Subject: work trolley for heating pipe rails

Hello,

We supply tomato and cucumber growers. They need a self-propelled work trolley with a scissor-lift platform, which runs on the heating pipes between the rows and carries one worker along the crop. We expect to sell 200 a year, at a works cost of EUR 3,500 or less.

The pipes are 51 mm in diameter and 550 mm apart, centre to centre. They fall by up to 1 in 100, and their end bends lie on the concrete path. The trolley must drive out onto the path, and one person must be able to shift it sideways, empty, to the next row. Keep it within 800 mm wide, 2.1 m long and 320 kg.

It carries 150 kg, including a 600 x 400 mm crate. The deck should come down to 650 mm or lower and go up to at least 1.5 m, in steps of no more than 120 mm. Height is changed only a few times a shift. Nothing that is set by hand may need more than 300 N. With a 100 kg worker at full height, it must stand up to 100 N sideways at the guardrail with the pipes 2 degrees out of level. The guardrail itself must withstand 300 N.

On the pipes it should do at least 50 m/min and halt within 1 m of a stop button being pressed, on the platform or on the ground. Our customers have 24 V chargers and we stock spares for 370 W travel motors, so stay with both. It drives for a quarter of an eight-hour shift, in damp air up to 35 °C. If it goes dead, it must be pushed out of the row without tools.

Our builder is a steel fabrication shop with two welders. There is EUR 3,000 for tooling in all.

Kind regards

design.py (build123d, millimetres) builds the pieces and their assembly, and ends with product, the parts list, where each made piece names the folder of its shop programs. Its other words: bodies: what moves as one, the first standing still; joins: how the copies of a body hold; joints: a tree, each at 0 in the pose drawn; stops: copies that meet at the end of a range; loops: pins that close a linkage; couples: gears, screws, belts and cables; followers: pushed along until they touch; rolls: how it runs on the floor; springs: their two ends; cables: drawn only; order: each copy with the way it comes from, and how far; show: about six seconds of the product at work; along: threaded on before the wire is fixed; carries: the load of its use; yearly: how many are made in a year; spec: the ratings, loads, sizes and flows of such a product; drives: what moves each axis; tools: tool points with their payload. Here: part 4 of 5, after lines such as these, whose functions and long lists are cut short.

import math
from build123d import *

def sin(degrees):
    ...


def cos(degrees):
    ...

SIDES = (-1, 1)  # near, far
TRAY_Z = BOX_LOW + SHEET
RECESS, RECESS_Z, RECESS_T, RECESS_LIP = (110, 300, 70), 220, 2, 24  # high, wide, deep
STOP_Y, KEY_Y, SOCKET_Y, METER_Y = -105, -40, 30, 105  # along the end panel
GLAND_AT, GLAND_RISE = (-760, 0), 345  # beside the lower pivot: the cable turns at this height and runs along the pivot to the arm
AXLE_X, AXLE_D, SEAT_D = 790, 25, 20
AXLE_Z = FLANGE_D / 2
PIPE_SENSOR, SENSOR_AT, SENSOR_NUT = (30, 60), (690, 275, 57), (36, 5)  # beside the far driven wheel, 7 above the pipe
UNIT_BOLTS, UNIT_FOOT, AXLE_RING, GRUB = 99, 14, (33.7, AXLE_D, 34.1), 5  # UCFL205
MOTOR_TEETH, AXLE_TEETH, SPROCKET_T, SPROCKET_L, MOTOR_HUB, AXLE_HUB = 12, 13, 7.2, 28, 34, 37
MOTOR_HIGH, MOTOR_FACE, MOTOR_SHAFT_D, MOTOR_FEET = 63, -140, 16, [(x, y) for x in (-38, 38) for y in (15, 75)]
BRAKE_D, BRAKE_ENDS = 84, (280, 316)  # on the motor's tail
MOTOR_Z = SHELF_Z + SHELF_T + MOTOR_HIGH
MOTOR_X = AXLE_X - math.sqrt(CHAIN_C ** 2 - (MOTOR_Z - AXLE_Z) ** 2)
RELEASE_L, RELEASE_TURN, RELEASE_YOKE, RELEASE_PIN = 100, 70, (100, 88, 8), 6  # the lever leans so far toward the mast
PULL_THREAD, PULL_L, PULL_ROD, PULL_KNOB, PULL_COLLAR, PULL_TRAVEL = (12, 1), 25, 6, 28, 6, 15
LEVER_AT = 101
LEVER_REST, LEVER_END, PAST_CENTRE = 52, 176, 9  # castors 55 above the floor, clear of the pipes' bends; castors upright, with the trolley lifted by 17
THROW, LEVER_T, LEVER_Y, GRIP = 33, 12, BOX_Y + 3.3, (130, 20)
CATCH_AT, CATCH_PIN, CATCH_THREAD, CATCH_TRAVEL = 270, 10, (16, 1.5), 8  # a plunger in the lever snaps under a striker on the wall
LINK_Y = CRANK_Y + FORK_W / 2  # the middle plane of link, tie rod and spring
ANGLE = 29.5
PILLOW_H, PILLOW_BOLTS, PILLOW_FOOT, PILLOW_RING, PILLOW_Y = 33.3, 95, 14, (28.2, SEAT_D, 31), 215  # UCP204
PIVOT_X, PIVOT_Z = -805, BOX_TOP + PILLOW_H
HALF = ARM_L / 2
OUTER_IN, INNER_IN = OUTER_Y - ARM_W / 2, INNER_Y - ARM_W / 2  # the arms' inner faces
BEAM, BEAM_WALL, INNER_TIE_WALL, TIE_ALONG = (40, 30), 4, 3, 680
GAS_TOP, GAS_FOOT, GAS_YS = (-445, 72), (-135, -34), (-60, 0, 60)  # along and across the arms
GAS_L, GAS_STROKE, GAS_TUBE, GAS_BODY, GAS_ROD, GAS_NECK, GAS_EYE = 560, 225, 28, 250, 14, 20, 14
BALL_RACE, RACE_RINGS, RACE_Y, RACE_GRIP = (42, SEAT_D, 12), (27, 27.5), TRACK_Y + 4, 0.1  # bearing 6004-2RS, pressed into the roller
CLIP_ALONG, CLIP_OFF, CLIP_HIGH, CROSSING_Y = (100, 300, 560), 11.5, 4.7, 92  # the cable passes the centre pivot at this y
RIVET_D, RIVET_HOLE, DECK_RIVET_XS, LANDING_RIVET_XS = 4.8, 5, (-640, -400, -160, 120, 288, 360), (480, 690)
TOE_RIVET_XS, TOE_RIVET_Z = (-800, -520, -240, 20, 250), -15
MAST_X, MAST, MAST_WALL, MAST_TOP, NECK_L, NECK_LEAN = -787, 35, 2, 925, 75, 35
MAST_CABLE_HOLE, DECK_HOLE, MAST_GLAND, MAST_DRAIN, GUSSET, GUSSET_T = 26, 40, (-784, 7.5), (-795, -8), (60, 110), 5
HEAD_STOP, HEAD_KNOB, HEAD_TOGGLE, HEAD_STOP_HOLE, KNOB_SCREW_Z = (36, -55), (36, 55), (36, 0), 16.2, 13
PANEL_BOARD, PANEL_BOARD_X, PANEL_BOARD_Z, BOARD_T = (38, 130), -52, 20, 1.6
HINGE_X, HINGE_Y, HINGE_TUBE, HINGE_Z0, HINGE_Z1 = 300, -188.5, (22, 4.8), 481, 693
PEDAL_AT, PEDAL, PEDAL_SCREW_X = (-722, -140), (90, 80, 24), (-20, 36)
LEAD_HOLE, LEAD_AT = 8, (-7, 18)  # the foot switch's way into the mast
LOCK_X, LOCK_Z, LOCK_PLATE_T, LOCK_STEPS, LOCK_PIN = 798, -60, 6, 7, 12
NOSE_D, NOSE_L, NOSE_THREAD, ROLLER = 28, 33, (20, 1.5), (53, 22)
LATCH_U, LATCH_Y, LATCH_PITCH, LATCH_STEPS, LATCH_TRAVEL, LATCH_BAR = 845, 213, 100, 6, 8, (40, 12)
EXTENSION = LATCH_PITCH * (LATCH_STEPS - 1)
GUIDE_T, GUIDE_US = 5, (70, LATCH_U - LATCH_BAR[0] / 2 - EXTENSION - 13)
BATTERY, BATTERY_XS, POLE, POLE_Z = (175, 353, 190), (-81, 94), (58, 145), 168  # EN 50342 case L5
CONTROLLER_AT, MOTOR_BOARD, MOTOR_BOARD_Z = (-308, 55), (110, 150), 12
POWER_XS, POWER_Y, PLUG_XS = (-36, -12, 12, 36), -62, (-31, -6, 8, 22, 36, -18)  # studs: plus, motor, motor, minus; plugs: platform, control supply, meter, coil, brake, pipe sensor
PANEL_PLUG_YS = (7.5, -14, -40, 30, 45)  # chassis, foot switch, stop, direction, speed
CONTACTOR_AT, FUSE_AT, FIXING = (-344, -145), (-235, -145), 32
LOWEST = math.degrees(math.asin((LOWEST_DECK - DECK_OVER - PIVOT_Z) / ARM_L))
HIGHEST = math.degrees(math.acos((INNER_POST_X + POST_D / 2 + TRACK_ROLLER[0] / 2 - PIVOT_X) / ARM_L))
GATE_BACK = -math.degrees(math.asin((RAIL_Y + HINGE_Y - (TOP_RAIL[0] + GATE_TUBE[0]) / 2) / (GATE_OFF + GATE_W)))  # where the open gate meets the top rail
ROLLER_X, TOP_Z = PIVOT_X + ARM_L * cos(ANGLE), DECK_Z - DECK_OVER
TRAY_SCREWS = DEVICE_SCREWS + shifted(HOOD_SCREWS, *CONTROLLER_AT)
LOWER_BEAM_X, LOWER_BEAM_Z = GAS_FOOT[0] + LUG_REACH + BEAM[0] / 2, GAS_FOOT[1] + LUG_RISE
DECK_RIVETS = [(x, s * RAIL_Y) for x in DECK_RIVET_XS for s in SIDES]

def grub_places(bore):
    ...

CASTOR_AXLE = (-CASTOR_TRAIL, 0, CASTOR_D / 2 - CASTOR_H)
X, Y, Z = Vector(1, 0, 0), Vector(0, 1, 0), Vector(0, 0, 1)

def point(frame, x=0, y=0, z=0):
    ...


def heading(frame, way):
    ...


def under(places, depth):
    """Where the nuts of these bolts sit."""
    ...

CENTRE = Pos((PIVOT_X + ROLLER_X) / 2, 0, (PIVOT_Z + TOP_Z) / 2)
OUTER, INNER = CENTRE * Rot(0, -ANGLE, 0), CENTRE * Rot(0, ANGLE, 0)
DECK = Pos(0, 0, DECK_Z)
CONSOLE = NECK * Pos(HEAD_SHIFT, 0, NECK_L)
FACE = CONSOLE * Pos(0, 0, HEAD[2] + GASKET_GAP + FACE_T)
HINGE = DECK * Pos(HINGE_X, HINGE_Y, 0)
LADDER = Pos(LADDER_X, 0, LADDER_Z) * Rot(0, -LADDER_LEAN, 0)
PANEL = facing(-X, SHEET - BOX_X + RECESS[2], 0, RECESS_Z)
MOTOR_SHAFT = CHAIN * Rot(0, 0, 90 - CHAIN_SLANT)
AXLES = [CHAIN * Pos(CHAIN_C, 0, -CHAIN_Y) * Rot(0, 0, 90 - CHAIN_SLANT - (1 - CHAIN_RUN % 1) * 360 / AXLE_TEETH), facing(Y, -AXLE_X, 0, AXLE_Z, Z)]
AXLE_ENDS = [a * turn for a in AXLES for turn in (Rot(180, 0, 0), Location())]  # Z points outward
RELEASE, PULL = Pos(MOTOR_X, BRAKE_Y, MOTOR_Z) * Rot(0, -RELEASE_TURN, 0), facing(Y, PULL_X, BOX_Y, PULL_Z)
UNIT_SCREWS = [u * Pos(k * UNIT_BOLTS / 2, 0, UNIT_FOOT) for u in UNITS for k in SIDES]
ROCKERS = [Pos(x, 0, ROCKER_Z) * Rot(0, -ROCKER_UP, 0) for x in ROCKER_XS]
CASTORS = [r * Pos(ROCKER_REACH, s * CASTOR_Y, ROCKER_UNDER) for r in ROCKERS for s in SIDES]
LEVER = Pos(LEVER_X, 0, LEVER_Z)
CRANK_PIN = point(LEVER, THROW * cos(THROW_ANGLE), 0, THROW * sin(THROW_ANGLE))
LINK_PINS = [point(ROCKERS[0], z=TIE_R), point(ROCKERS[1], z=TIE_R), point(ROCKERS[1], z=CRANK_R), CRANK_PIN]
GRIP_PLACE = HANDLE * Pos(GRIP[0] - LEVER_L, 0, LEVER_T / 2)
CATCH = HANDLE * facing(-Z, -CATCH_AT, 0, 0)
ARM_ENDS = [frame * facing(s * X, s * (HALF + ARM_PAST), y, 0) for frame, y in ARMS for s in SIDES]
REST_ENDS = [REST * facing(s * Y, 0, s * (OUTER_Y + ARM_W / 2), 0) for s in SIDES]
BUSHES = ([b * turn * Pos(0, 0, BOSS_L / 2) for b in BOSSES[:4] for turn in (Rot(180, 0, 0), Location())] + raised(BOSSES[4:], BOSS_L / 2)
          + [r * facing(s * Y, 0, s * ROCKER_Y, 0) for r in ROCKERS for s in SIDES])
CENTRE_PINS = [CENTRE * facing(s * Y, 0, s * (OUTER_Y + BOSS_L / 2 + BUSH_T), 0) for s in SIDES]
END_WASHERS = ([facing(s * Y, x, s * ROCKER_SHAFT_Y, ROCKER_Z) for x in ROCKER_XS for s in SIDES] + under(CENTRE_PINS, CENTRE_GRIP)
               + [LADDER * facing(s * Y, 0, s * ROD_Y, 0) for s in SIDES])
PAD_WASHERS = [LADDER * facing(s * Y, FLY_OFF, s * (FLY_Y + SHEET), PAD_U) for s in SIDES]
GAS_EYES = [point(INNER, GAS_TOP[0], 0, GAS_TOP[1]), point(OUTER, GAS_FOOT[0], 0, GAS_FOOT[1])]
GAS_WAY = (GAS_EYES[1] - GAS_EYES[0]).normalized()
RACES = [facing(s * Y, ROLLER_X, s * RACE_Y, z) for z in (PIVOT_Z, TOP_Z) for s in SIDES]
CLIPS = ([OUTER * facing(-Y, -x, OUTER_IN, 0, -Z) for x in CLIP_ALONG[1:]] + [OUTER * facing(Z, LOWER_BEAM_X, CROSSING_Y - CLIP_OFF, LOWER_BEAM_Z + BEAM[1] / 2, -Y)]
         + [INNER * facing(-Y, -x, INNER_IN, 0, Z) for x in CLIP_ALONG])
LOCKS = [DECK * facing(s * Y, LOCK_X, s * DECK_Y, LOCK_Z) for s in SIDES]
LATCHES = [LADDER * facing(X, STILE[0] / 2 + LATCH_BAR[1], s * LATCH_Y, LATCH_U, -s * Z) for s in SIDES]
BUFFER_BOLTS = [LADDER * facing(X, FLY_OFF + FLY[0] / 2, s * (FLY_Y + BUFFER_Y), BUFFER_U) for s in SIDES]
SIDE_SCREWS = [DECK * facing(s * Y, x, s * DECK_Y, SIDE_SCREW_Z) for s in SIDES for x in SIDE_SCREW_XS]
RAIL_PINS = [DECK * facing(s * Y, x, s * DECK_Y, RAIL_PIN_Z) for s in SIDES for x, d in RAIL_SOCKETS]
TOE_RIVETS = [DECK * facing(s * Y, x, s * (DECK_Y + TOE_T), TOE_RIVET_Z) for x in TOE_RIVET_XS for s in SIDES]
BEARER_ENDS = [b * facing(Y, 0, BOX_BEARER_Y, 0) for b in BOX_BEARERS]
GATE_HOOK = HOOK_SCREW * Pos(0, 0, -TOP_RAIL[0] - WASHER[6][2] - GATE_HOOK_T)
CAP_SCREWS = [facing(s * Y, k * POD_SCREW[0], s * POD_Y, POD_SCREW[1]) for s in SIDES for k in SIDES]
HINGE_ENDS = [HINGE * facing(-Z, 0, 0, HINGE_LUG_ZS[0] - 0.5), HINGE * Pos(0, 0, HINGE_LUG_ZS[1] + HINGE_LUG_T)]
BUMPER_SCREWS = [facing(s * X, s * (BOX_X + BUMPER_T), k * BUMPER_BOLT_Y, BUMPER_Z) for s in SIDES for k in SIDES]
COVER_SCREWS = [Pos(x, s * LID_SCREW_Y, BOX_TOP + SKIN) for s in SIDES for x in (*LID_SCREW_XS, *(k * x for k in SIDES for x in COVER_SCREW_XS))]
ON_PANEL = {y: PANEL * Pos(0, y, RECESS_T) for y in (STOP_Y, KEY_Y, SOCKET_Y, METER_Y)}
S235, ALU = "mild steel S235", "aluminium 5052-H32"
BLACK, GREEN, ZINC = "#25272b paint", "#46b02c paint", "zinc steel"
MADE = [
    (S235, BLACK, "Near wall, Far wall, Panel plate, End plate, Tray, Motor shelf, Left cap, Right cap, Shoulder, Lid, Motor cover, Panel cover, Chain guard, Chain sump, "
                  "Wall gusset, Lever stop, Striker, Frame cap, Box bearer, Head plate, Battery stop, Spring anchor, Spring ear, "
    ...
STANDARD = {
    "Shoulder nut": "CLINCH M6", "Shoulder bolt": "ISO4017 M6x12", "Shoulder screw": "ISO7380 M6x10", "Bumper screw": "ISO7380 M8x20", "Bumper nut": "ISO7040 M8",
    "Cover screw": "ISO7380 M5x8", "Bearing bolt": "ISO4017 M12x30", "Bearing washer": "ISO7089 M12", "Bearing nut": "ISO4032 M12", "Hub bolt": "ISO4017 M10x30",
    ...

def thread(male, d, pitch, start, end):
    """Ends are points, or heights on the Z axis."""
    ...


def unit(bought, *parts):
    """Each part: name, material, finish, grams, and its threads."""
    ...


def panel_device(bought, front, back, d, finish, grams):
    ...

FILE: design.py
def bearing_unit(bought, name, finish, grams, race, race_grams):
    holes = [thread(False, 6, 0.75, tuple(point(p, z=(race[0] - race[1]) / 2 - GRUB)), tuple(point(p, z=-GRUB))) for p in grub_places(race[1])]
    return unit(bought, (name, "cast iron", finish, grams), (f"{name} ring", "bearing steel 100Cr6", "bright steel", race_grams, *holes),
                (f"{name} grub screw", "hardened steel", "blackened steel", 1, thread(True, 6, 0.75, 0, -GRUB)))


def set_screw_hole(hub, bore):
    return thread(False, 6, 1, (0, -hub / 2, SPROCKET_L / 2), (0, -bore / 2, SPROCKET_L / 2))


def plunger(bought, name, size, length, grams):
    return unit(bought, (f"{name} body", "zinc steel", "black", grams[0], thread(True, *size, -1, -length)), (f"{name} pin", "hardened steel", "black plastic", grams[1]))


PIECES = {name: {"folder": name.lower().replace(" ", "_"), "material": material, "finish": finish} for material, finish, names in MADE for name in names.split(", ")}
PIECES |= {name: {"bought": size} for name, size in STANDARD.items()}
for bought in (
    bearing_unit("two-bolt flange bearing UCFL 205 with grub screws, shaft 25", "Axle bearing", "dark grey paint", 535, AXLE_RING, 86),
    bearing_unit("pillow block bearing UCP 204 with grub screws, shaft 20", "Pillow block", ZINC, 588, PILLOW_RING, 72),
    unit("parallel key DIN6885 A 6 x 6 x 32", ("Wheel key", "steel C45", "bright steel", 9)),
    unit("parallel key DIN6885 A 8 x 7 x 20", ("Axle key", "steel C45", "bright steel", 8)),
    unit("parallel key DIN6885 A 5 x 5 x 20", ("Motor key", "steel C45", "bright steel", 4)),
    unit("sprocket 08B-1, 13 teeth, bore 25, keyway 8", ("Axle sprocket", "steel C45", "steel", 170, set_screw_hole(AXLE_HUB, AXLE_D))),
    unit("sprocket 08B-1, 12 teeth, bore 16, keyway 5", ("Motor sprocket", "steel C45", "steel", 195, set_screw_hole(MOTOR_HUB, MOTOR_SHAFT_D))),
    unit("roller chain 08B-1, simplex, 34 pitches", ("Chain", "steel", "steel", 305)),
    unit("brushed DC gear motor 24 V 370 W, 12:1, 250 rpm, 12.4 N m, foot mounted, with a spring-applied brake 24 V 7 W 1 N m and hand release",
         ("Gearmotor", "aluminium", "dark grey paint", 8820, *[thread(False, 8, 1.25, (x, y, 0), (x, y, 13)) for x, y in MOTOR_FEET]), ("Gearmotor shaft", "steel C45", "bright steel", 120),
         ("Release lever", "mild steel", ZINC, 80)),
    unit("twist-lock pull M12x1 with knob 28, travel 15, and a 2 mm wire with its nipple", ("Release body", "zinc steel", ZINC, 25, thread(True, *PULL_THREAD, -1, -PULL_L)),
         ("Release knob", "zinc steel", "black plastic", 15), ("Release nut", "zinc steel", ZINC, 5, thread(False, *PULL_THREAD, 0, 5))),
    unit("plate swivel castor with a 100 mm polyurethane wheel, 128 high, 150 kg", ("Castor plate", "zinc steel", ZINC, 295), ("Castor fork", "zinc steel", ZINC, 304), ("Castor wheel", "PA6", "light grey plastic", 198)),
    unit("slotted spring pin ISO 8752 8 x 32", ("Hub pin", "spring steel", "blackened steel", 8)),
    unit("slotted spring pin ISO 8752 6 x 30", ("Rail pin", "spring steel", ZINC, 4)),
    unit("slip-on grip 130 for flat bar 20 x 12", ("Grip", "rubber", "black rubber", 35)),
    unit("flanged composite bush 20 x 23 x 16.5, flange 30", ("Bush", "steel with sintered bronze and PTFE lining", "tin-plated steel", 16)),
    unit("wrapped composite bush 12 x 14 x 8", ("Link bush", "steel with sintered bronze and PTFE lining", "tin-plated steel", 2.5)),
    unit("inductive proximity switch M30x1.5, 60 long, not flush, range 15, 24 V PNP, IP67, with two nuts",
         ("Pipe sensor", "brass", "nickel", 120, thread(True, PIPE_SENSOR[0], 1.5, 12, PIPE_SENSOR[1])), ("Sensor nut", "brass", "nickel", 14, thread(False, PIPE_SENSOR[0], 1.5, 0, SENSOR_NUT[1]))),
    unit("gas spring with eyes 14/28, stroke 225, length 560, 1150 N", ("Gas spring tube", S235, "black paint", 330), ("Gas spring rod", "steel C45", "chrome", 370)),
    unit("gas spring with eyes 14/40, stroke 225, length 560, 1150 N, oil damped all its way in: 8 kN at 50 mm/s, rising with the square of the speed, 12 kN at most",
         ("Damped spring tube", S235, "black paint", 800), ("Damped spring rod", "steel C45", "chrome", 370)),
    unit("external circlip DIN 471 for a 28 shaft", ("Roller circlip", "spring steel", "blackened steel", 3)),
    unit("rubber buffer sleeve 24 x 40 for a 16 post", ("Buffer", "rubber", "black rubber", 13)),
    unit("push-in rubber buffer 26 x 10 for a 12 hole", ("Frame buffer", "rubber", "black rubber", 6)),
    unit("wide washer 8.4 x 24 x 2", ("Pad washer", "mild steel", ZINC, 6)),
    unit("shim ring DIN 988 20 x 28 x 2", ("Centre shim", "spring steel", "bright steel", 5)),
    unit("shim ring DIN 988 20 x 26 x 2", ("Roller shim", "spring steel", "bright steel", 3)),
    *[unit(f"ribbed plastic plug for rectangular tube {size}", (f"{name} plug", "HDPE", "#46b02c plastic" if name in ("Arm", "Rest") else "black plastic", grams))
      for name, size, grams in (("Arm", "40 x 30 x 3", 4), ("Rest", "80 x 30 x 2", 8), ("Frame", "50 x 30 x 3", 5), ("Stile", "40 x 20 x 2", 3), ("Bearer", "20 x 20 x 2", 2))],
    unit("plastic cap for a 23 hole", ("Boss plug", "HDPE", "black plastic", 1)),
    unit("nylon P-clip 7 mm, 10 wide, M3", ("Cable clip", "PA6", "black plastic", 1)),
    plunger("heavy spring-loaded locking plunger M20x1.5, hardened pin 12, travel 12, spring 20 to 50 N, with indicator band, no rest position", "Lock", NOSE_THREAD, NOSE_L, (66, 70)),
    plunger("heavy spring-loaded locking plunger M20x1.5, hardened pin 12, travel 12, spring 20 to 50 N, with indicator band and rest position", "Second lock", NOSE_THREAD, NOSE_L, (66, 70)),
    plunger("short index plunger M20x1.5, pin 12, travel 8, spring 20 to 50 N, with indicator band, no rest position", "Latch", NOSE_THREAD, LATCH_BAR[1], (32, 50)),
    plunger("short index plunger M20x1.5, pin 12, travel 8, spring 20 to 50 N, with indicator band and rest position", "Second latch", NOSE_THREAD, LATCH_BAR[1], (32, 50)),
    plunger("short index plunger M16x1.5, pin 10, travel 8, no rest position", "Catch", CATCH_THREAD, LEVER_T, (25, 40)),
    unit("blind rivet 4.8 x 12, dome, aluminium", ("Deck rivet", "aluminium", "aluminium", 1)),
    unit("blind rivet 4.8 x 10, dome, aluminium", ("Landing rivet", "aluminium", "aluminium", 1)),
    unit("blind rivet 4.8 x 10, dome, aluminium", ("Toe rivet", "aluminium", "aluminium", 1)),
    unit("blind rivet 4.8 x 8, dome, steel", ("Box rivet", "mild steel", ZINC, 2)),
    unit("torsion spring, stainless wire 3, 20 x 64, 20 turns, wound up 110 degrees when shut", ("Gate spring", "stainless spring steel 301", "stainless steel", 64)),
    unit("lead-acid traction battery 12 V 90 Ah, case L5, with folding handles", ("Battery", "PP", "#2a48a8 plastic", 26000)),
    unit("battery pole clamp", ("Pole clamp", "brass", "brass", 55)),
    *[unit(f"insulating cap for a battery pole clamp, {colour}", (f"{name} cap", "rubber", f"{colour} rubber", 8)) for name, colour in (("Minus", "black"), ("Plus", "red"))],
    unit("two-way fuse block, 30 A and 3 A", ("Fuse block", "PA6", "black plastic", 70)),
    unit("DC contactor 80 A, coil 24 V 7 W", ("Contactor", "PA6", "black plastic", 350)),
    panel_device("latching mushroom emergency stop switch for a 22 mm hole, head 40, NC, IP65", "Chassis stop button", "Chassis stop contacts", 22, "red plastic", 25),
    panel_device("latching mushroom emergency stop switch for a 16 mm hole, head 30, NC, IP65", "Head stop button", "Head stop contacts", 16, "red plastic", 12),
    panel_device("on-off key switch for a 22 mm hole, key removable, IP65", "Key switch", "Key switch contacts", 22, "chrome", 30),
    panel_device("charge socket with flap, two-pole, 24 V 32 A", "Charge socket", "Charge socket terminals", 36, "#4a50c8 plastic", 45),
    panel_device("LED battery meter 24 V, 52 mm", "Battery meter", "Battery meter terminals", 52, "black plastic", 40),
    unit("cable gland M16, clamps 5 to 9", ("Gland", "PA6", "grey plastic", 6, thread(True, 16, 1.5, 0, -8)), ("Gland nut", "PA6", "grey plastic", 2, thread(False, 16, 1.5, 0, 5))),
    unit("cable gland M16 for a tapped hole, clamps 5 to 9", ("Mast gland", "PA6", "grey plastic", 6, thread(True, 16, 1.5, 0, -8))),
    unit("rotary potentiometer 24 mm, 10k linear, M8, with shaft and panel seals, IP67", ("Speed potentiometer", "zinc steel", ZINC, 22, thread(True, 8, 0.75, -1, 6)), ("Potentiometer nut", "brass", "nickel", 1, thread(False, 8, 0.75, 0, 2.5))),
    unit("control knob 20, skirt 28, tapped M3, for a 6 mm shaft", ("Speed knob", "aluminium", "black anodised", 18, thread(False, 3, 0.5, (10, 0, KNOB_SCREW_Z), (3, 0, KNOB_SCREW_Z)))),
    unit("sealed toggle switch 12 mm, on-off-on", ("Direction switch", "PA6", "black plastic", 22, thread(True, 12, 0.75, -1, 9)), ("Direction switch nut", "brass", "nickel", 2, thread(False, 12, 0.75, 0, 3))),
    unit("contactless foot switch, inductive, 24 V PNP, IP67", ("Foot switch", "PA6", "black plastic", 140, *[thread(False, 5, 0.8, (x, 0, 0), (x, 0, 7)) for x in PEDAL_SCREW_X]), ("Foot switch pedal", "PA6", "black plastic", 35)),
    unit("rubber grommet for an 8 mm hole, 8 x 5, 2 mm panel", ("Grommet", "rubber", "black rubber", 0.5)),
    unit("harvest crate 600 x 400 x 210", ("Crate", "HDPE", "#2f7598 plastic", 1700)),
):
    PIECES |= bought
PIECES["Crate"]["prop"] = True
PIECES["Roller circlip"]["flexible"] = True
for name in ("Deck rivet", "Landing rivet", "Toe rivet", "Box rivet"):
    PIECES[name]["set"] = True
PIECES["Lever boss"]["folder"] = "boss"


def n(name, first=1, last=None):
    """Copies by number."""
    return [f"{name}-{k}" for k in range(first, (last or first) + 1)]


def each(names, last=1):
    return [copy for name in names.split(", ") for copy in n(name, 1, last)]


def twice(copies):
    return [copy for copy in copies for _ in SIDES]


def joined(kind, copies, others):
    """Each copy to each of the others."""
    return [[a, b, kind] for a in copies for b in others]


def paired(kind, copies, others):
    return [[a, b, kind] for a, b in zip(copies, others)]


def wall_nuts(k):
    return [copy for name in ("Foot nut", "Channel nut", "Bracket nut") for copy in n(name, 2 * k + 1, 2 * k + 2)]


def wall_gussets(k):
    return n("Wall gusset", 3 * k + 1, 3 * k + 3)


def cover_nuts(k):
    count = len(COVER_SCREWS) // 2
    return n("Cover nut", count * k + 1, count * (k + 1))


def axle_nuts(k):
    return n("Bearing nut", 2 * k + 1, 2 * k + 2) + n("Bearing nut", 2 * k + 5, 2 * k + 6)


def bearing(name, k):
    return n(name, k) + n(f"{name} ring", k) + n(f"{name} grub screw", 2 * k - 1, 2 * k)


WALLS, SIDE_TUBES, FLY_STILES = each("Near wall, Far wall"), each("Near side tube, Far side tube"), each("Near stile, Far stile")
CAPS = ["Left cap-1", "Right cap-2", "Right cap-1", "Left cap-2"]
OUTER_ARMS, INNER_ARMS = each("Arm, Cable arm"), n("Arm", 2) + n("Cable arm", 2)
JOINS = [  # All welds are MAG. Screws without a lock nut go in with medium thread locker, which is not listed as a join
    *joined("weld", each("Tray, Motor shelf, Panel plate, End plate"), WALLS),
    *paired("weld", CAPS, twice(WALLS)),
    *paired("weld", n("Lever boss", 1, 2), WALLS), *joined("weld", n("Lever stop", 1, 2) + each("Striker, Spring anchor, Boss bracket, Sensor bracket"), WALLS[1:]), ["Boss bracket-1", "Lever boss-2", "weld"],
    *paired("weld", n("Rocker tube", 1, 2), n("Rocker plate", 1, 2)), *paired("weld", n("Rocker crank", 1, 4) * 2, twice(each("Rocker tube, Rocker plate", 2))),
    *joined("weld", n("Lever crank", 1, 2), n("Crank hub")), *paired("press", n("Link bush", 1, 4), twice(each("Tie rod, Toggle link"))),
    ["Spring ear-1", "Spring anchor-1", "weld"], ["Lever-1", "Lever shaft-1", "weld"], *joined("press", n("Hub pin", 1, 2), n("Crank hub")), ["Grip-1", "Lever-1", "press"], ["Boss plug-1", "Lever boss-1", "press"],
    *paired("weld", n("Doubler", 1, 4) + n("Boss", 1, 4), (OUTER_ARMS + INNER_ARMS) * 2),
    *joined("weld", each("End shaft, Top shaft, Rest tube, Lower beam"), OUTER_ARMS), *joined("weld", n("End shaft", 2) + n("Inner tie"), INNER_ARMS),
    *paired("weld", n("Cheek", 1, 2), INNER_ARMS), *joined("weld", n("Cheek", 1, 2) + n("Spring lug", 1, 6), n("Upper beam")), *joined("weld", n("Spring lug", 7, 12), n("Lower beam")),
    *paired("press", n("Bush", 1, 14), twice(n("Boss", 1, 4)) + n("Lever boss", 1, 2) + twice(n("Rocker tube", 1, 2))),
    *[[nut, wall, "weld"] for k, wall in enumerate(WALLS) for nut in wall_nuts(k) + axle_nuts(k) + wall_gussets(k)],
    *[[nut, wall, "press"] for k, wall in enumerate(WALLS) for nut in cover_nuts(k)],
    *paired("press", n("Cap nut", 1, 4), CAPS), *joined("press", n("Tray nut", 1, len(TRAY_SCREWS)), n("Tray")), *paired("press", n("Rail pin", 1, 4), twice(SIDE_TUBES)),
    *joined("weld", n("Battery stop", 1, 2), n("Tray")), *paired("press", n("Buffer", 1, 2), n("Buffer post", 1, 2)),
    *paired("press", n("Roller bearing outer ring", 1, 4), n("Guide roller", 1, 4)), *paired("snap", n("Frame buffer", 1, 2), SIDE_TUBES),
    *joined("weld", n("Mast bearer", 1, 2) + n("Cross tube", 1, 3), SIDE_TUBES),
    *paired("weld", n("Upper channel", 1, 2), SIDE_TUBES),  # stitch welds, 30 clear of the rails' sockets
    *paired("weld", n("Tail tube", 1, 2) + n("Lock plate", 1, 2), n("Upper channel", 1, 2) * 2), *paired("weld", each("Tail tube, Frame cap", 2), SIDE_TUBES * 2),
    *joined("weld", n("Landing tube", 1, 2), n("Tail tube", 1, 2)), *paired("weld", n("Lock nose", 1, 2) + n("Tail tube", 1, 2), n("Lock plate", 1, 2) * 2),
    *joined("weld", each("Mast foot, Neck, Top rail, Middle rail, Holder stay, Clasp") + each("Gusset, Box bearer", 2), n("Mast")), *joined("weld", n("Gusset", 1, 2) + n("End toe board"), n("Mast foot")),
    *joined("weld", n("Middle rail") + n("Hinge lug", 1, 2), n("Top rail")), *joined("weld", each("Holder stay, Clasp"), n("Holder tube")),
    ["Twine hook-1", "Clasp-1", "weld"], *joined("weld", each("Head, Neck"), n("Head plate")), *joined("weld", each("Hinge tube, Gate tab, Gate bar"), n("Gate")),
    *joined("weld", n("Inner rung", 1, 3), n("Inner stile", 1, 2)), *paired("weld", n("Latch bar", 1, 2), n("Inner stile", 1, 2)),
    *joined("weld", n("Outer rung", 1, 3), FLY_STILES), *paired("weld", n("Ladder guide", 1, 4) + n("Roller stop", 1, 2), twice(FLY_STILES) + FLY_STILES),
    *joined("press", n("Shoulder nut", 1, 3), n("Shoulder")), *joined("press", n("Shoulder nut", 4, 6), n("Shoulder", 2)), *joined("press", n("Guard nut", 1, 2), n("Chain guard")),
    *joined("press", n("Recess nut", 1, 4), n("Recess")), *joined("press", each("Face nut, Head standoff", 4), n("Head")), *joined("press", n("Tray standoff", 1, 6), n("Tray")),
    *paired("weld", n("Mast sleeve", 1, 4) + n("Pillow sleeve", 1, 4), twice(n("Mast bearer", 1, 2) + SIDE_TUBES)),
    *paired("press", n("Arm plug", 1, 8) + each("Rest plug, Frame plug, Stile plug, Bearer plug", 2),
            twice(OUTER_ARMS + INNER_ARMS + n("Rest tube")) + SIDE_TUBES + each("Inner stile, Box bearer", 2)),
    *paired("clamp", n("Pole clamp", 1, 4), twice(n("Battery", 1, 2))), *paired("press", n("Minus cap", 1, 2) + n("Plus cap", 1, 2), [f"Pole clamp-{k}" for k in (1, 3, 2, 4)]),
    # blind rivets are set by pulling their mandrels, not peened
    *paired("stake", n("Deck rivet", 1, len(DECK_RIVETS)), SIDE_TUBES * len(DECK_RIVET_XS)), *joined("stake", n("Deck rivet", 1, len(DECK_RIVETS)), n("Deck")),
    *paired("stake", n("Landing rivet", 1, 4), n("Tail tube", 1, 2) * 2), *joined("stake", n("Landing rivet", 1, 4), n("Landing")),
    *paired("stake", n("Toe rivet", 1, len(TOE_RIVETS)), SIDE_TUBES * len(TOE_RIVET_XS)), *paired("stake", n("Toe rivet", 1, len(TOE_RIVETS)), n("Toe board", 1, 2) * len(TOE_RIVET_XS)),
    *paired("stake", n("Box rivet", 1, 3), n("Box bearer", 1, 2) + n("Mast")), *joined("stake", n("Box rivet", 1, 3), n("Tool box")),
    ["Lens-1", "Face plate-1", "glue"], ["Grommet-1", "Mast-1", "snap"], ["Crate-1", "Deck-1", "rests"],
]


def axle_body(k):
    return [copy for name in ("Axle bearing ring", "Rail wheel", "Wheel key", "Hub washer", "Hub bolt") for copy in n(name, 2 * k + 1, 2 * k + 2)] + n("Axle bearing grub screw", 4 * k + 1, 4 * k + 4)


def rocker_body(k):
    return ([f"Rocker {part}-{k + 1}" for part in ("tube", "plate")] + n("Rocker crank", 2 * k + 1, 2 * k + 2) + n("Bush", 11 + 2 * k, 12 + 2 * k) + n("Castor plate", 2 * k + 1, 2 * k + 2)
            + n("Castor screw", 8 * k + 1, 8 * k + 8))


def pinned(name, first, last, clips):
    return n(name, first, last) + n("E-clip", first + clips, last + clips)


STRUTS = [(f"{name} tube-{k}", f"{name} rod-{k}") for name, k in (("Gas spring", 1), ("Damped spring", 1), ("Gas spring", 2))]
LOCK_NAMES, LATCH_NAMES = ("Lock", "Second lock"), ("Latch", "Second latch")  # near, far
BODIES = {
    "chassis": WALLS,
    "drive axle": each("Drive axle, Axle sprocket, Axle key, Set screw") + axle_body(0),
    "idle axle": n("Idle axle") + axle_body(1),
    "motor shaft": each("Gearmotor shaft, Motor sprocket, Motor key") + n("Set screw", 2),
    "release lever": n("Release lever"),
    "release knob": n("Release knob"),
    "lever": each("Lever, Grip, Lever washer, Lever shaft, Crank hub, Catch body") + each("Lever crank, Hub pin", 2) + pinned("Link pin", 4, 4, 0),
    "catch pin": n("Catch pin"),
    "toggle link": n("Toggle link") + n("Link bush", 3, 4),
    "tie rod": n("Tie rod") + n("Link bush", 1, 2),
    "mast rocker": rocker_body(0) + pinned("Link pin", 1, 1, 0),
    "ladder rocker": rocker_body(1) + pinned("Link pin", 2, 3, 0),
    **{f"castor {part} {k}": n(f"Castor {part}", k) for k in (1, 2, 3, 4) for part in ("fork", "wheel")},
    "outer frame": (OUTER_ARMS + each("Doubler, Boss, Pillow block ring, Centre pin, Centre shim, Roller shim, Rest plug", 2) + each("Cable clip, Clip screw", 3) + each("Bush, Arm plug", 4)
                    + each("End shaft, Top shaft, Rest tube, Lower beam") + n("Roller bearing inner ring", 3, 4)
                    + n("Pillow block grub screw", 1, 4) + n("Spring lug", 7, 12) + pinned("Gas spring pin", 4, 6, 4) + n("End washer", 5, 6) + n("End bolt", 5, 6)),
    "inner frame": (INNER_ARMS + [copy for name in ("Doubler", "Boss", "Pillow block ring") for copy in n(name, 3, 4)] + n("Bush", 5, 8) + n("Arm plug", 5, 8)
                    + n("End shaft", 2) + n("Roller shaft") + n("Roller bearing inner ring", 1, 2) + n("Cable clip", 4, 6) + n("Clip screw", 4, 6)
                    + n("Pillow block grub screw", 5, 8) + each("Cheek, Shaft spacer", 2) + each("Upper beam, Inner tie") + n("Spring lug", 1, 6) + pinned("Gas spring pin", 1, 3, 4)),
    **{f"guide roller {k}": n("Guide roller", k) + n("Roller bearing outer ring", k) for k in (1, 2, 3, 4)},
    **{f"gas {part} {k}": [copy] for k, strut in enumerate(STRUTS, 1) for part, copy in zip(("tube", "rod"), strut)},
    "platform": (SIDE_TUBES + each("Mast bearer, Upper channel, Tail tube, Landing tube, Lock plate, Lock nose, Roller circlip, Gusset, Frame cap, Box bearer, Bearer plug, Hinge lug, Hinge washer, Hinge screw, Foot switch screw, Frame plug, Frame buffer", 2)
                 + each("Cross tube, Box rivet", 3) + n("Deck rivet", 1, len(DECK_RIVETS)) + n("Toe rivet", 1, len(TOE_RIVETS)) + n("Toe board", 1, 2) + n("Pillow block", 3, 4) + n("Pillow washer", 5, 8) + n("Pillow nut", 1, 4) + n("Board screw", 7, 10)
                 + each("Mast sleeve, Pillow sleeve, Landing rivet, Mast bolt, Mast nut, Rail pin, Pillow screw, Side screw, Head standoff, Face nut, Face screw", 4)
                 + each("Deck, Landing, End toe board, Mast foot, Mast, Neck, Top rail, Middle rail, Holder tube, Holder stay, Clasp, Twine hook, Tool box, Hinge pin, Gate spring, Hook screw, Hook washer, Hook nut, "
                        "Mast gland, Panel board, Head plate, Head, Head gasket, Face plate, Lens, Head stop button, Head stop contacts, Speed potentiometer, Potentiometer nut, Speed knob, Knob screw, Direction switch, Direction switch nut, "
                        "Lock body, Second lock body, Foot switch, Foot switch pedal, Grommet, Crate")),
    "gate": each("Gate, Hinge tube, Gate tab, Gate bar"),
    "gate hook": n("Gate hook"),
    "ladder": each("Inner stile, Stile plug, Latch bar", 2) + each("Latch body, Second latch body") + n("Inner rung", 1, 3),
    "extension": FLY_STILES + n("Outer rung", 1, 3) + n("Ladder guide", 1, 4) + each("Roller stop, Buffer post, Buffer, Buffer bolt, Buffer nut, Slide pad, Pad washer, Pad bolt", 2),
    **{f"lock roller {k}": n("Lock roller", k) for k in (1, 2)},
    **{f"{names[0].lower()} pin {k}": n(f"{name} pin") for names in (LOCK_NAMES, LATCH_NAMES) for k, name in enumerate(names, 1)},
}


def joint(name, kind, on, moves, at, axis, limits=None, **more):
    return {"name": name, "type": kind, "on": on, "moves": moves, "at": tuple(at), "axis": tuple(axis), **({"range": limits} if limits else {}), **more}


def loop(first, second, at, **more):
    return {"between": [first, second], "at": tuple(at), "axis": tuple(Y), **more}


def across(p, y):
    return Vector(p.X, y, p.Z)


LIFT = [LOWEST - ANGLE, HIGHEST - ANGLE]
SWING = [LEVER_REST - LEVER_AT, LEVER_END - LEVER_AT]
UNLOCKED = {**{f"lock pin {k}": LOCK_PIN for k in (1, 2)}, **{f"latch pin {k}": LATCH_TRAVEL for k in (1, 2)}}
JOINTS = [
    joint("motor", "hinge", "chassis", "motor shaft", (MOTOR_X, MOTOR_FACE, MOTOR_Z), Y),
    joint("drive axle", "hinge", "chassis", "drive axle", (AXLE_X, 0, AXLE_Z), Y),
    joint("idle axle", "hinge", "chassis", "idle axle", (-AXLE_X, 0, AXLE_Z), Y),
    joint("brake release", "slide", "chassis", "release knob", point(PULL), Y, [0, PULL_TRAVEL], holds_by=each("Release knob, Release body")),
    joint("release lever", "hinge", "chassis", "release lever", point(RELEASE), -heading(RELEASE, X), holds_by=each("Release lever, Gearmotor")),
    joint("lift", "hinge", "chassis", "outer frame", (PIVOT_X, 0, PIVOT_Z), -Y, LIFT, after=UNLOCKED, holds_by=["Lock pin-1", "Near stile-1"]),
    joint("centre pivot", "hinge", "outer frame", "inner frame", point(CENTRE), Y),

    joint("upper pivot", "hinge", "inner frame", "platform", (PIVOT_X, 0, TOP_Z), Y),
    *[joint(f"guide roller {k}", "hinge", "inner frame" if k < 3 else "outer frame", f"guide roller {k}", point(p, z=BALL_RACE[2] / 2), Y) for k, p in enumerate(RACES, 1)],
    *[joint(f"gas eye {k}", "hinge", "inner frame", f"gas tube {k}", across(GAS_EYES[0], y), Y) for k, y in enumerate(GAS_YS, 1)],
    *[joint(f"gas stroke {k}", "slide", f"gas tube {k}", f"gas rod {k}", across(GAS_EYES[0] + GAS_WAY * GAS_BODY, y), GAS_WAY) for k, y in enumerate(GAS_YS, 1)],
    joint("ladder hinge", "hinge", "chassis", "ladder", point(LADDER), Y),
    joint("extension", "slide", "ladder", "extension", point(LADDER, z=GUIDE_US[1]), heading(LADDER, Z), [0, EXTENSION + 10]),
    *[joint(f"lock roller {k}", "hinge", "platform", f"lock roller {k}", point(p, z=-20), Y) for k, p in enumerate(LOCKS, 1)],
    *[joint(f"lock pin {k}", "slide", "platform", f"lock pin {k}", point(p), heading(p, Z), [0, LOCK_PIN], holds_by=each(f"{name} pin, {name} body"))
      for k, name, p in zip((1, 2), LOCK_NAMES, LOCKS)],
    *[joint(f"latch pin {k}", "slide", "ladder", f"latch pin {k}", point(p), heading(p, Z), [0, LATCH_TRAVEL], holds_by=each(f"{name} pin, {name} body"))
      for k, name, p in zip((1, 2), LATCH_NAMES, LATCHES)],
    joint("gate", "hinge", "platform", "gate", point(HINGE, z=HINGE_Z0), -Z, [GATE_BACK, 90], after={"gate hook": 90}),
    joint("gate hook", "hinge", "platform", "gate hook", point(GATE_HOOK), Z, after={"gate": 90}, holds_by=["Gate hook-1", "Hook washer-1"]),
    joint("wheel lever", "hinge", "chassis", "lever", point(LEVER), Y, SWING, after={"lever catch": CATCH_TRAVEL}, holds_by="posed"),
    joint("lever catch", "slide", "lever", "catch pin", point(CATCH), heading(CATCH, Z), [0, CATCH_TRAVEL], holds_by=["Catch pin-1", "Catch body-1"]),
    joint("toggle", "hinge", "lever", "toggle link", across(CRANK_PIN, LINK_Y), Y),
    joint("mast rocker", "hinge", "chassis", "mast rocker", point(ROCKERS[0]), Y),
    joint("ladder rocker", "hinge", "chassis", "ladder rocker", point(ROCKERS[1]), Y),
    joint("tie rod", "hinge", "ladder rocker", "tie rod", across(LINK_PINS[1], LINK_Y), Y),
    *[joint(f"castor swivel {k}", "hinge", "mast rocker" if k < 3 else "ladder rocker", f"castor fork {k}", point(p, z=-10), heading(p, Z)) for k, p in enumerate(CASTORS, 1)],
    *[joint(f"castor wheel {k}", "hinge", f"castor fork {k}", f"castor wheel {k}", point(p, *CASTOR_AXLE), Y) for k, p in enumerate(CASTORS, 1)],
]
LOOPS = [
    *[loop("chassis" if k < 3 else "platform", f"guide roller {k}", point(p, z=BALL_RACE[2] / 2), type="slot", along=tuple(X)) for k, p in enumerate(RACES, 1)],
    *[loop(f"gas rod {k}", "outer frame", across(GAS_EYES[1], y)) for k, y in enumerate(GAS_YS, 1)],
    loop("extension", "lock roller 1", point(LOCKS[0], z=-20), type="slot", along=tuple(heading(LADDER, Z))),
    loop("toggle link", "ladder rocker", across(LINK_PINS[2], LINK_Y)),
    loop("tie rod", "mast rocker", across(LINK_PINS[0], LINK_Y)),
]


def put(copies, way, travel=80):
    return {"put": copies if isinstance(copies, list) else [copies], "from": tuple(way), "travel": travel}


def singly(copies, way, travel):
    return [put(copy, way, travel) for copy in copies]


def threaded_in(copies, *moves):
    return {"put": copies if isinstance(copies, list) else [copies], "path": [tuple(m) for m in moves]}


def start(*copies):
    return {"put": list(copies)}


def group(name, *steps):
    return {"group": name, "steps": list(steps)}


def driven(name, places, travel=40, first=1):
    """Copies that come in against their own Z, those of one direction in one step."""
    ways = {}
    for k, place in enumerate(places, first):
        ways.setdefault(tuple(round(v, 4) + 0 for v in heading(place, Z)), []).append(f"{name}-{k}")
    return [put(copies, way, travel) for way, copies in ways.items()]


def rocker_steps(k):
    up = heading(ROCKERS[k], Z)
    return group(f"rocker {k + 1}", start(f"Rocker plate-{k + 1}"), put(f"Rocker tube-{k + 1}", up), *singly(n("Rocker crank", 2 * k + 1, 2 * k + 2), Y, 80),
                 *driven("Bush", BUSHES[10 + 2 * k:12 + 2 * k], first=11 + 2 * k),
                 *[put([f"Castor {part}-{c}" for part in ("plate", "fork", "wheel")], -up) for c in (2 * k + 1, 2 * k + 2)],
                 *singly(n("Castor screw", 8 * k + 1, 8 * k + 8), -up, 13))


def axle_steps(k, *first):
    ends = AXLE_ENDS[2 * k:2 * k + 2]
    return group(f"axle {k + 1}", *first, *[put(bearing("Axle bearing", 2 * k + c), s * Y, 130) for c, s in enumerate(SIDES, 1)], put(n("Wheel key", 2 * k + 1, 2 * k + 2), heading(AXLES[k], X)),
                 *[step for name in ("Rail wheel", "Hub washer", "Hub bolt") for step in driven(name, ends, 100, 2 * k + 1)])


def frame_steps(frame, arms, k, *between):
    up = heading(frame, Z) * (1 if k else -1)
    return (start(arms[0]), *between, put(arms[1], Y, 120), put(n("Doubler", 2 * k + 1, 2 * k + 2), up), put(f"Boss-{2 * k + 1}", -Y), put(f"Boss-{2 * k + 2}", Y))


def device_steps(frame, front, back):
    return [put(f"{front}-1", heading(frame, Z)), put(f"{back}-1", -heading(frame, Z))]


ALONG_LADDER, FACE_UP = heading(LADDER, Z), heading(FACE, Z)
ORDER = [
    *[group(f"wall {k + 1}", start(WALLS[k]), put(wall_nuts(k) + cover_nuts(k) + wall_gussets(k), -Z, 30), put(axle_nuts(k), s * Y)) for k, s in enumerate(SIDES)],
    start("Tray-1"), put(n("Battery stop", 1, 2), Z), put(n("Tray nut", 1, len(TRAY_SCREWS)), -Z), put("@wall 1", -Y), put("Motor shelf-1", Y), put("@wall 2", Y), put("Panel plate-1", -X), put("End plate-1", X),
    put(CAPS[:2], -Y), put(CAPS[2:], Y), *driven("Cap nut", under(CAP_SCREWS, 0), 10), put("Lever boss-1", Y), put(["Lever boss-2", "Spring anchor-1"], -Y), put("Spring ear-1", -Y), put("Boss bracket-1", -Y),
    put(n("Lever stop", 1, 2) + each("Striker, Sensor bracket"), Y), put(n("Tray standoff", 1, 6), -Z), *driven("Bush", BUSHES[8:10], 100, 9),
    group("tie rod", start("Tie rod-1"), put(n("Link bush", 1, 2), Y)), threaded_in("@tie rod", -40 * Y, 150 * Z),
    rocker_steps(0), put("@rocker 1", -Z, 220), rocker_steps(1), put("@rocker 2", -Z, 220), put(n("Rocker shaft", 1, 2), Y, 520),
    *driven("End washer", END_WASHERS[:4]), *driven("End bolt", END_WASHERS[:4]),
    threaded_in("Return spring-1", -50 * Y, 150 * Z),
    group("crank", start("Crank hub-1"), put("Lever crank-2", -Y), put("Lever crank-1", -Y)), threaded_in("@crank", -60 * Y, 100 * Z),
    group("lever", start("Lever shaft-1"), put("Lever-1", Y), put("Grip-1", -heading(GRIP_PLACE, X), 150), put(each("Catch body, Catch pin"), heading(CATCH, Z)), put("Lever washer-1", -Y, 520)),
    put("@lever", Y, 520), put("Boss plug-1", -Y), threaded_in(n("Hub pin", 1, 2), -40 * X, -60 * Y, 100 * Z),
    group("link", start("Toggle link-1"), put(n("Link bush", 3, 4), Y)), threaded_in("@link", 200 * X, -60 * Y, 100 * Z),
    threaded_in(n("Link pin", 1, 4), -45 * Y, 150 * Z), put(n("E-clip", 1, 4), -X, 20),
    axle_steps(0, start("Drive axle-1"), put("Axle key-1", heading(AXLES[0], X)), put("Axle sprocket-1", -Y, 200), put("Set screw-1", heading(AXLES[0], -Y))), put("@axle 1", -Z, 160),
    axle_steps(1, start("Idle axle-1")), put("@axle 2", -Z, 160),
    *driven("Bearing washer", UNIT_SCREWS, 20), *driven("Bearing bolt", UNIT_SCREWS, 34),
    group("gearmotor", start(*each("Gearmotor, Gearmotor shaft, Release lever")), put("Motor key-1", heading(MOTOR_SHAFT, X)), put("Motor sprocket-1", -Y), put("Set screw-2", heading(MOTOR_SHAFT, -Y))),
    put("@gearmotor", Z, 200), put(n("Motor washer", 1, 4), -Z, 10), put(n("Motor bolt", 1, 4), -Z, 20),
    put(each("Release body, Release knob"), Y), put("Release nut-1", -Y, 30),
    put(["Pipe sensor-1", "Sensor nut-1"], -Z), put("Sensor nut-2", Z, 40),
    {"put": ["Chain-1"], "in_place": "wound"},  # laid round both sprockets and closed by a connecting link
    group("guard", start("Chain guard-1"), put(n("Guard nut", 1, 2), Z)), threaded_in("@guard", 33 * Z, 103 * X, 70 * Y, 200 * Z),
    put("Chain sump-1", -Z, 150), put(n("Guard screw", 1, 2), -Z, 150),
    *[step for k, s in enumerate(SIDES) for step in (group(f"shoulder {k + 1}", start(f"Shoulder-{k + 1}"), put(n("Shoulder nut", 3 * k + 1, 3 * k + 3), s * Y, 10)),
                                                     put(f"@shoulder {k + 1}", s * Y, 150), put(n("Shoulder screw", 2 * k + 1, 2 * k + 2), s * Y))],
    *singly(n("Shoulder bolt", 1, 3), Y, 15), *singly(n("Shoulder bolt", 4, 6), -Y, 15), put("Bumper-1", -X, 120), put("Bumper-2", X, 120), *driven("Bumper screw", BUMPER_SCREWS), *driven("Bumper nut", under(BUMPER_SCREWS, 0), 20),
    group("end panel", start("Recess-1"), put(n("Recess nut", 1, 4), X, 20), *device_steps(PANEL, "Chassis stop button", "Chassis stop contacts"), *device_steps(PANEL, "Key switch", "Key switch contacts"),
          *device_steps(PANEL, "Charge socket", "Charge socket terminals"), *device_steps(PANEL, "Battery meter", "Battery meter terminals")),
    threaded_in("@end panel", 40 * X, 150 * Z), put(n("Recess screw", 1, 4), -X),
    put(each("Motor board, Contactor, Fuse block"), Z, 250), put(n("Board screw", 1, 6), Z, 250), put("Hood-1", Z, 250), put(n("Tray screw", 1, 8), Z, 250),
    *singly(n("Battery", 1, 2), Z, 250), put(n("Pole clamp", 1, 4), Z), put(each("Minus cap, Plus cap", 2), Z), put("Battery strap-1", Z), put(n("Strap rod", 1, 2), Z, 250), put(n("Strap nut", 3, 4), -Z), put(n("Strap nut", 1, 2), Z),
    group("panel cover", start("Panel cover-1"), put("Gland-1", Z), put("Gland nut-1", -Z)),

    group("outer frame", *frame_steps(OUTER, OUTER_ARMS, 0, put(each("End shaft, Top shaft, Lower beam"), Y, 120)), put("Rest tube-1", heading(OUTER, Z)),
          put(n("Spring lug", 7, 12), -heading(OUTER, X)), *driven("Bush", BUSHES[:4]), *driven("Arm plug", ARM_ENDS[:4]), *driven("Rest plug", REST_ENDS),
          *driven("Cable clip", CLIPS[:3]), *driven("Clip screw", CLIPS[:3])),
    group("inner frame", *frame_steps(INNER, INNER_ARMS, 1, put(n("End shaft", 2) + each("Inner tie, Cheek"), Y, 140), put("Upper beam-1", Y), put("Cheek-2", Y)),
          put(n("Spring lug", 1, 6), heading(INNER, X)), *driven("Bush", BUSHES[4:8], first=5), *driven("Arm plug", ARM_ENDS[4:], first=5), put(n("Cable clip", 4, 6), -Y), put(n("Clip screw", 4, 6), -Y)),
    *[group(f"roller {k}", start(f"Guide roller-{k}"), put(n("Roller bearing outer ring", k) + n("Roller bearing inner ring", k), -heading(p, Z))) for k, p in enumerate(RACES, 1)],
    group("scissor", start("@outer frame"), put("@inner frame", -heading(INNER, X), 900), put(n("Centre shim", 1, 2), X, 120), *driven("Centre pin", CENTRE_PINS, 100),
          *driven("End washer", END_WASHERS[4:6], first=5), *driven("End bolt", END_WASHERS[4:6], first=5), put("Roller shaft-1", Y, 500),
          *[step for k, s in enumerate(SIDES, 1) for step in (put(n("Shaft spacer", k) + n("Roller shim", k), s * Y, 100), *[put(f"@roller {c}", s * Y) for c in (k, k + 2)],
                                                              *[put(bearing("Pillow block", c), s * Y) for c in (k, k + 2)])]),
    put(n("Lid") + n("Motor cover") + ["@panel cover"], Z), put(n("Cover screw", 1, len(COVER_SCREWS)), Z),
    put("@scissor", Z, 100), put(n("Pillow washer", 1, 4), Z, 120), put(n("Pillow bolt", 1, 4), Z, 120),
    put(each("Near channel, Far channel"), X, 600), put("Stop post-2", Y, 120), put("Stop post-4", -Y, 120),
    put(["Channel screw-2", "Channel screw-4"], Z, 90), put(each("Near bracket, Far bracket"), Z), put(n("Bracket bolt", 1, 4), Z),

    group("platform", start("Near side tube-1"), put(n("Mast bearer", 1, 2) + n("Cross tube", 1, 3), Y), put("Far side tube-1", Y), put(each("Mast sleeve, Pillow sleeve", 4), Z), put(n("Upper channel", 1, 2), -Z),
          put(n("Tail tube", 1, 2), Z), put(n("Frame cap", 1, 2), Z), put(n("Landing tube", 1, 2), Z), put(n("Lock plate", 1, 2), X), *driven("Lock nose", LOCKS),
          put(n("Frame plug", 1, 2), -X), *driven("Side screw", SIDE_SCREWS), put(n("Frame buffer", 1, 2), -Z), put(each("Deck, Landing"), Z), put(n("Deck rivet", 1, len(DECK_RIVETS)) + n("Landing rivet", 1, 4), Z, 20)),
    threaded_in("@platform", 560 * X, 200 * Z), put(n("Pillow screw", 1, 4), Z, 100), put(n("Pillow washer", 5, 8), -Z, 120), put(n("Pillow nut", 1, 4), -Z, 120),
    # With the platform on a hoist, 15 above its top stop, the gas springs go in at their full length; then it is pressed down, and the inner stop posts shut the rollers in.
    *[step for k, strut in enumerate(STRUTS, 1) for step in (put(list(strut), GAS_WAY.cross(Y) * -1, 200), put(n("Gas spring pin", k) + n("Gas spring pin", k + 3), Y, 31))],
    put(n("E-clip", 5, 10), -X, 18), threaded_in("Stop post-1", -60 * X, -250 * Y), threaded_in("Stop post-3", -60 * X, 250 * Y), put(["Channel screw-1", "Channel screw-3"], Z, 90),
    group("guardrail", start("Mast foot-1"), put("Mast-1", Z), put("Gusset-1", -Y), put("Gusset-2", Y), put("End toe board-1", -X), *singly(each("Neck, Head plate, Head"), FACE_UP, 80),
          *driven("Box bearer", BEARER_ENDS),
          put(each("Holder stay, Clasp"), -X), put("Holder tube-1", -Z, 30), put("Twine hook-1", Z), put("Middle rail-1", X), put("Top rail-1", X), put(n("Hinge lug", 1, 2), Y),
          *driven("Bearer plug", BEARER_ENDS), put("Mast gland-1", -Z),  # once it is welded and coated
          put(n("Head standoff", 1, 4), -FACE_UP, 25), *[threaded_in(f"Face nut-{k}", -10 * FACE_UP, -30 * s * Y, 50 * FACE_UP) for k, s in enumerate(SIDES * 2, 1)]),
    put("@guardrail", Z, 100), put(n("Mast bolt", 1, 4), Z), *singly(n("Mast nut", 1, 4), -Z, 15), *driven("Rail pin", RAIL_PINS),
    put("Toe board-1", -Y), put("Toe board-2", Y), *driven("Toe rivet", TOE_RIVETS, 20),
    put("Tool box-1", X), put(n("Box rivet", 1, 3), X, 20), put("Grommet-1", X, 20),
    put(each("Foot switch, Foot switch pedal"), Z, 40), *[threaded_in(screw, -12 * Z, 60 * Y, -300 * Z) for screw in n("Foot switch screw", 1, 2)], put("Panel board-1", FACE_UP), put(n("Board screw", 7, 10), FACE_UP),
    group("controls", start("Face plate-1"), put("Lens-1", FACE_UP), *device_steps(FACE, "Head stop button", "Head stop contacts"), put(each("Speed potentiometer, Direction switch"), -FACE_UP),
          put(each("Potentiometer nut, Direction switch nut"), FACE_UP), put("Speed knob-1", FACE_UP), put("Knob screw-1", heading(FACE, X), 20)),
    put("Head gasket-1", FACE_UP), put("@controls", FACE_UP), put(n("Face screw", 1, 4), FACE_UP),
    group("gate", start("Gate-1"), put("Hinge tube-1", X), put("Gate tab-1", -X), put("Gate bar-1", -Y), put("Gate spring-1", Z)), put("@gate", Y, 100),
    put("Hinge pin-1", -Z, 300), *driven("Hinge washer", HINGE_ENDS), *driven("Hinge screw", HINGE_ENDS, 20),
    put("Hook screw-1", Z), *singly(each("Hook washer, Gate hook, Hook nut"), -Z, 30),

    *driven("Lock roller", under(LOCKS, 0)), *driven("Roller circlip", under(LOCKS, 0)),
    group("extension", start("Near stile-1"), put(n("Outer rung", 1, 3) + n("Ladder guide", 1, 2), Y), put("Far stile-1", Y), put(n("Ladder guide", 3, 4), -Y), put("Roller stop-1", -Y), put("Roller stop-2", Y)),
    put("@extension", ALONG_LADDER, 900), *driven("Slide pad", under(PAD_WASHERS, 0)), *driven("Pad washer", PAD_WASHERS), *driven("Pad bolt", PAD_WASHERS),
    group("ladder", start("Inner stile-1"), put(n("Inner rung", 1, 3), Y), put("Inner stile-2", Y), put(n("Latch bar", 1, 2), heading(LADDER, X)), put(n("Stile plug", 1, 2), ALONG_LADDER)),
    put("@ladder", ALONG_LADDER, 950), put(n("Rod spacer", 1, 2), heading(LADDER, X)), put("Ladder rod-1", Y, 500), *driven("End washer", END_WASHERS[6:], first=7), *driven("End bolt", END_WASHERS[6:], first=7),
    *[step for k, s in enumerate(SIDES, 1) for step in (group(f"buffer {k}", start(f"Buffer post-{k}"), put(f"Buffer-{k}", heading(LADDER, X))), put(f"@buffer {k}", s * Y))],
    *driven("Buffer bolt", BUFFER_BOLTS, 90), *driven("Buffer nut", under(BUFFER_BOLTS, 0), 20),
    *[put(each(f"{name} body, {name} pin"), heading(p, Z)) for name, p in zip(LOCK_NAMES + LATCH_NAMES, LOCKS + LATCHES)],
    threaded_in("Crate-1", 80 * Z, 1000 * X),
]


def cable(d, finish, *legs):
    """Each leg is a body and its corner points; corners are rounded to over three diameters."""
    marks = [(body, Vector(p)) for body, *points in legs for p in points]
    ways = [(b - a).normalized() for (_, a), (_, b) in zip(marks, marks[1:])]
    through = [[marks[0][0], tuple(marks[0][1]), tuple(ways[0])]]
    for (body, p), a, b in zip(marks[1:], ways, ways[1:]):
        back = max(3.2 * d * math.tan(math.radians(a.get_angle(b)) / 2), d)
        through += [[body, tuple(p - a * back), tuple(a)], [body, tuple(p + b * back), tuple(b)]]
    return {"d": d, "finish": finish, "through": through + [[marks[-1][0], tuple(marks[-1][1]), tuple(ways[-1])]]}


def within(frame, *points):
    return [point(frame, *p) for p in points]


def on_deck(*points):
    return within(DECK, *points)


def lead(d, colour, *points):
    return cable(d, f"{colour} plastic", ("chassis", *points))


def from_stud(k, y):
    """Up from a power stud of the motor board and out of the hood."""
    x, stud = CONTROLLER_AT[0] + POWER_XS[k], CONTROLLER_AT[1] + POWER_Y
    return (x, stud, 92), (x, stud, 110), (x, y, 110)


def from_plug(k, z, off=0):
    """Out of a plug of the motor board and up behind the hood."""
    x = CONTROLLER_AT[0] + PLUG_XS[k] + off
    return (x, CONTROLLER_AT[1] + MOTOR_BOARD[1] / 2, 90), (x, 164, 90), (x, 164, z)


def to_panel(y, z, x=-700):
    return (x, y, RECESS_Z + z), tuple(point(ON_PANEL[y], z, 0, -47))


def into_panel_board(k, x):
    return (x, PANEL_PLUG_YS[k], 25), (PANEL_BOARD_X + PANEL_BOARD[0] / 2, PANEL_PLUG_YS[k], 25)


PLUS_X, MINUS_X, CLAMP_Z, OVER_Z = BATTERY_XS[0] - POLE[0], BATTERY_XS[1] + POLE[0], TRAY_Z + POLE_Z + 8, TRAY_Z + BATTERY[2] + 14
OVER_ROCKER, BRAKE_LEAD_Y, BEAM_CLIP = 255, MOTOR_FACE + BRAKE_ENDS[0] + 6, LOWER_BEAM_Z + BEAM[1] / 2 + CLIP_HIGH
(CONTACTOR_X, DEVICE_Y), FUSE_X, OUTER_CLIP, INNER_CLIP = CONTACTOR_AT, FUSE_AT[0], OUTER_IN - CLIP_HIGH, INNER_IN - CLIP_HIGH
SLACK_LOOP = [(-820 + 52 * cos(turn), 72 - turn / 5, -283 - 52 * sin(turn)) for turn in range(30, 211, 30)]  # hangs below the upper pivot
# Rails
#   24 V power, 30 A fuse: two 12 V 90 Ah batteries in series, fuse, contactor, motor board; 6 mm2. The charge socket joins behind the fuse; 4 mm2.
#   24 V control, 3 A fuse: key switch, chassis stop, motor board, 7-core cable, head stop and back, contactor coil and brake; 0.75 mm2.
#     The key, either stop, a blown fuse or a cut cable drops both: the motor is off, and the springs put the brake on.
#   12 V, 0.1 A, for the gate drivers and 3.3 V, 0.1 A, for the logic: regulators on the boards.
# Drivers and inputs
#   Gear motor: the motor board's H-bridge, limited to 25 A, by two 6 mm2 leads. It slows electrically, and has no encoder.
#     When the stop loop opens, the bridge is switched off, and a suppressor diode takes what the motor gives back.
#   Brake, 24 V 0.3 A: an output of the motor board, fed from the stop loop; it also goes on at every standstill. 1 N m gives 380 N at the pipes, and stops 445 kg in 0.6 m.
#     Without current it is released by the knob on the far wall.
#   Contactor coil, battery meter and pipe sensor: plugs of the motor board. Without the pipe sensor's signal it holds the motor to a third of full speed.
#   Tilt sensor: on the motor board. Past 2 degrees sideways it only lets the trolley drive back.
#   Foot switch, speed potentiometer, direction switch and head stop: plugs of the panel board, which reports by CAN through the 7-core cable.
CABLES = [
    lead(5.5, "red", (PLUS_X, -160, CLAMP_Z), (PLUS_X, -198, CLAMP_Z), (FUSE_X + 15, -198, CLAMP_Z), (FUSE_X + 15, DEVICE_Y, 190), (FUSE_X + 15, DEVICE_Y, 108)),
    lead(5.5, "red", (FUSE_X - 15, DEVICE_Y, 108), (FUSE_X - 15, DEVICE_Y, 145), (FUSE_X - 15, -220, 145), (CONTACTOR_X, -220, 110), (CONTACTOR_X, DEVICE_Y - 32, 110)),
    lead(5.5, "red", *from_stud(0, DEVICE_Y + 32)),
    lead(5.5, "black", *from_stud(3, -105), (-190, -105, 160), (-190, -215, 160), (-130, -215, CLAMP_Z), (MINUS_X, -215, CLAMP_Z), (MINUS_X, -160, CLAMP_Z)),
    lead(5.5, "black", (PLUS_X, 160, CLAMP_Z), (PLUS_X, 188, CLAMP_Z), (MINUS_X, 188, CLAMP_Z), (MINUS_X, 160, CLAMP_Z)),
    *[lead(5.5, colour, *from_stud(k, y), (CONTROLLER_AT[0] + POWER_XS[k], y, OVER_Z), (520, y, OVER_Z), (575, y + 62, MOTOR_Z + 5), (MOTOR_X - 66, y + 62, MOTOR_Z + 5))
      for k, y, colour in ((1, -82, "brown"), (2, -66, "blue"))],
    lead(4.5, "red", (CONTACTOR_X, DEVICE_Y - 28, 114), (CONTACTOR_X, DEVICE_Y - 28, 200), (-430, -140, 232), *to_panel(SOCKET_Y, 10, -620)),
    lead(4.5, "black", *[(CONTROLLER_AT[0] + POWER_XS[3], y, z) for y, z in ((-2, 92), (-2, 118), (-58, 118), (-58, 210))], (-480, 0, 210), *to_panel(SOCKET_Y, -10, -560)),
    lead(2.5, "orange", (FUSE_X, DEVICE_Y, 105), (FUSE_X, DEVICE_Y, 175), (-300, -125, 175), (-420, -125, 250), *to_panel(KEY_Y, 12)),
    lead(2.5, "orange", *to_panel(KEY_Y, -12, -800)[::-1], *to_panel(STOP_Y, -12, -800)),
    lead(2.5, "orange", *from_plug(1, 150), (-360, 60, 150), (-450, 60, 260), *to_panel(STOP_Y, 12, -740)),
    lead(4, "grey", *from_plug(2, 160), (-380, 130, OVER_ROCKER), (-600, 130, OVER_ROCKER), (-750, 130, 222), *to_panel(METER_Y, 0, -795)),
    *[lead(2.5, "orange", *from_plug(3, 150 + 4 * s, 1.75 * s), (-278, -20, 150 + 4 * s), (CONTACTOR_X + 12 * s, -45, 165), (CONTACTOR_X + 12 * s, DEVICE_Y, 165), (CONTACTOR_X + 12 * s, DEVICE_Y, 139)) for s in SIDES],
    lead(5, "grey", *from_plug(4, 200), (-200, 66, OVER_Z), (590, 66, OVER_Z), (680, BRAKE_LEAD_Y, OVER_Z), (MOTOR_X, BRAKE_LEAD_Y, OVER_Z), (MOTOR_X, BRAKE_LEAD_Y, MOTOR_Z + BRAKE_D / 2)),
    lead(4, "grey", *from_plug(5, 225), (-200, 98, OVER_Z), (540, 98, OVER_Z), (578, 234, OVER_Z), (578, 234, 140), (578, SENSOR_AT[1], 140), (SENSOR_AT[0], SENSOR_AT[1], 140),
         (SENSOR_AT[0], SENSOR_AT[1], SENSOR_AT[2] + PIPE_SENSOR[1])),  # out through the far wall's window
    cable(2, "stainless steel", ("release lever", point(RELEASE, z=RELEASE_L)), ("release knob", point(PULL, z=-PULL_L))),
    cable(7, "light grey plastic",
          ("chassis", *from_plug(0, 140), (-400, 100, OVER_ROCKER), (*GLAND_AT, OVER_ROCKER), (*GLAND_AT, GLAND_RISE)),
          ("outer frame", *within(OUTER, (GLAND_AT[0] - PIVOT_X - HALF, OUTER_CLIP, CLIP_OFF), (-270, OUTER_CLIP, CLIP_OFF), (-210, CROSSING_Y, CLIP_OFF),
                                  (LOWER_BEAM_X - 40, CROSSING_Y, BEAM_CLIP), (LOWER_BEAM_X + 40, CROSSING_Y, BEAM_CLIP), (65, CROSSING_Y, CLIP_OFF))),
          ("inner frame", *within(INNER, (65, 100, -CLIP_OFF), (-30, 100, -CLIP_OFF), (-70, INNER_CLIP, -CLIP_OFF), (-600, INNER_CLIP, -CLIP_OFF), (-690, 95, -CLIP_OFF))),
          ("platform", *on_deck((-742, 80, -240), *SLACK_LOOP, (*MAST_GLAND, -140), (*MAST_GLAND, MAST_TOP)), *within(CONSOLE, *into_panel_board(0, -9)))),
    cable(5, "black plastic", ("platform", *on_deck((-745, -100, LEAD_AT[1]), (-745, *LEAD_AT), (-790, *LEAD_AT), (-790, LEAD_AT[0], MAST_TOP)),
                               *within(CONSOLE, (-14, LEAD_AT[0], 25), into_panel_board(1, 0)[1]))),
    cable(4, "grey plastic", ("platform", *within(CONSOLE, (26, HEAD_STOP[1], 20), (12, HEAD_STOP[1], 20), *into_panel_board(2, -12)))),
    cable(4, "grey plastic", ("platform", *within(CONSOLE, (HEAD_TOGGLE[0], 8, 25), *into_panel_board(3, HEAD_TOGGLE[0])))),
    cable(4, "grey plastic", ("platform", *within(CONSOLE, (24, HEAD_KNOB[1], 32), (10, HEAD_KNOB[1], 32), *into_panel_board(4, -12)))),
]
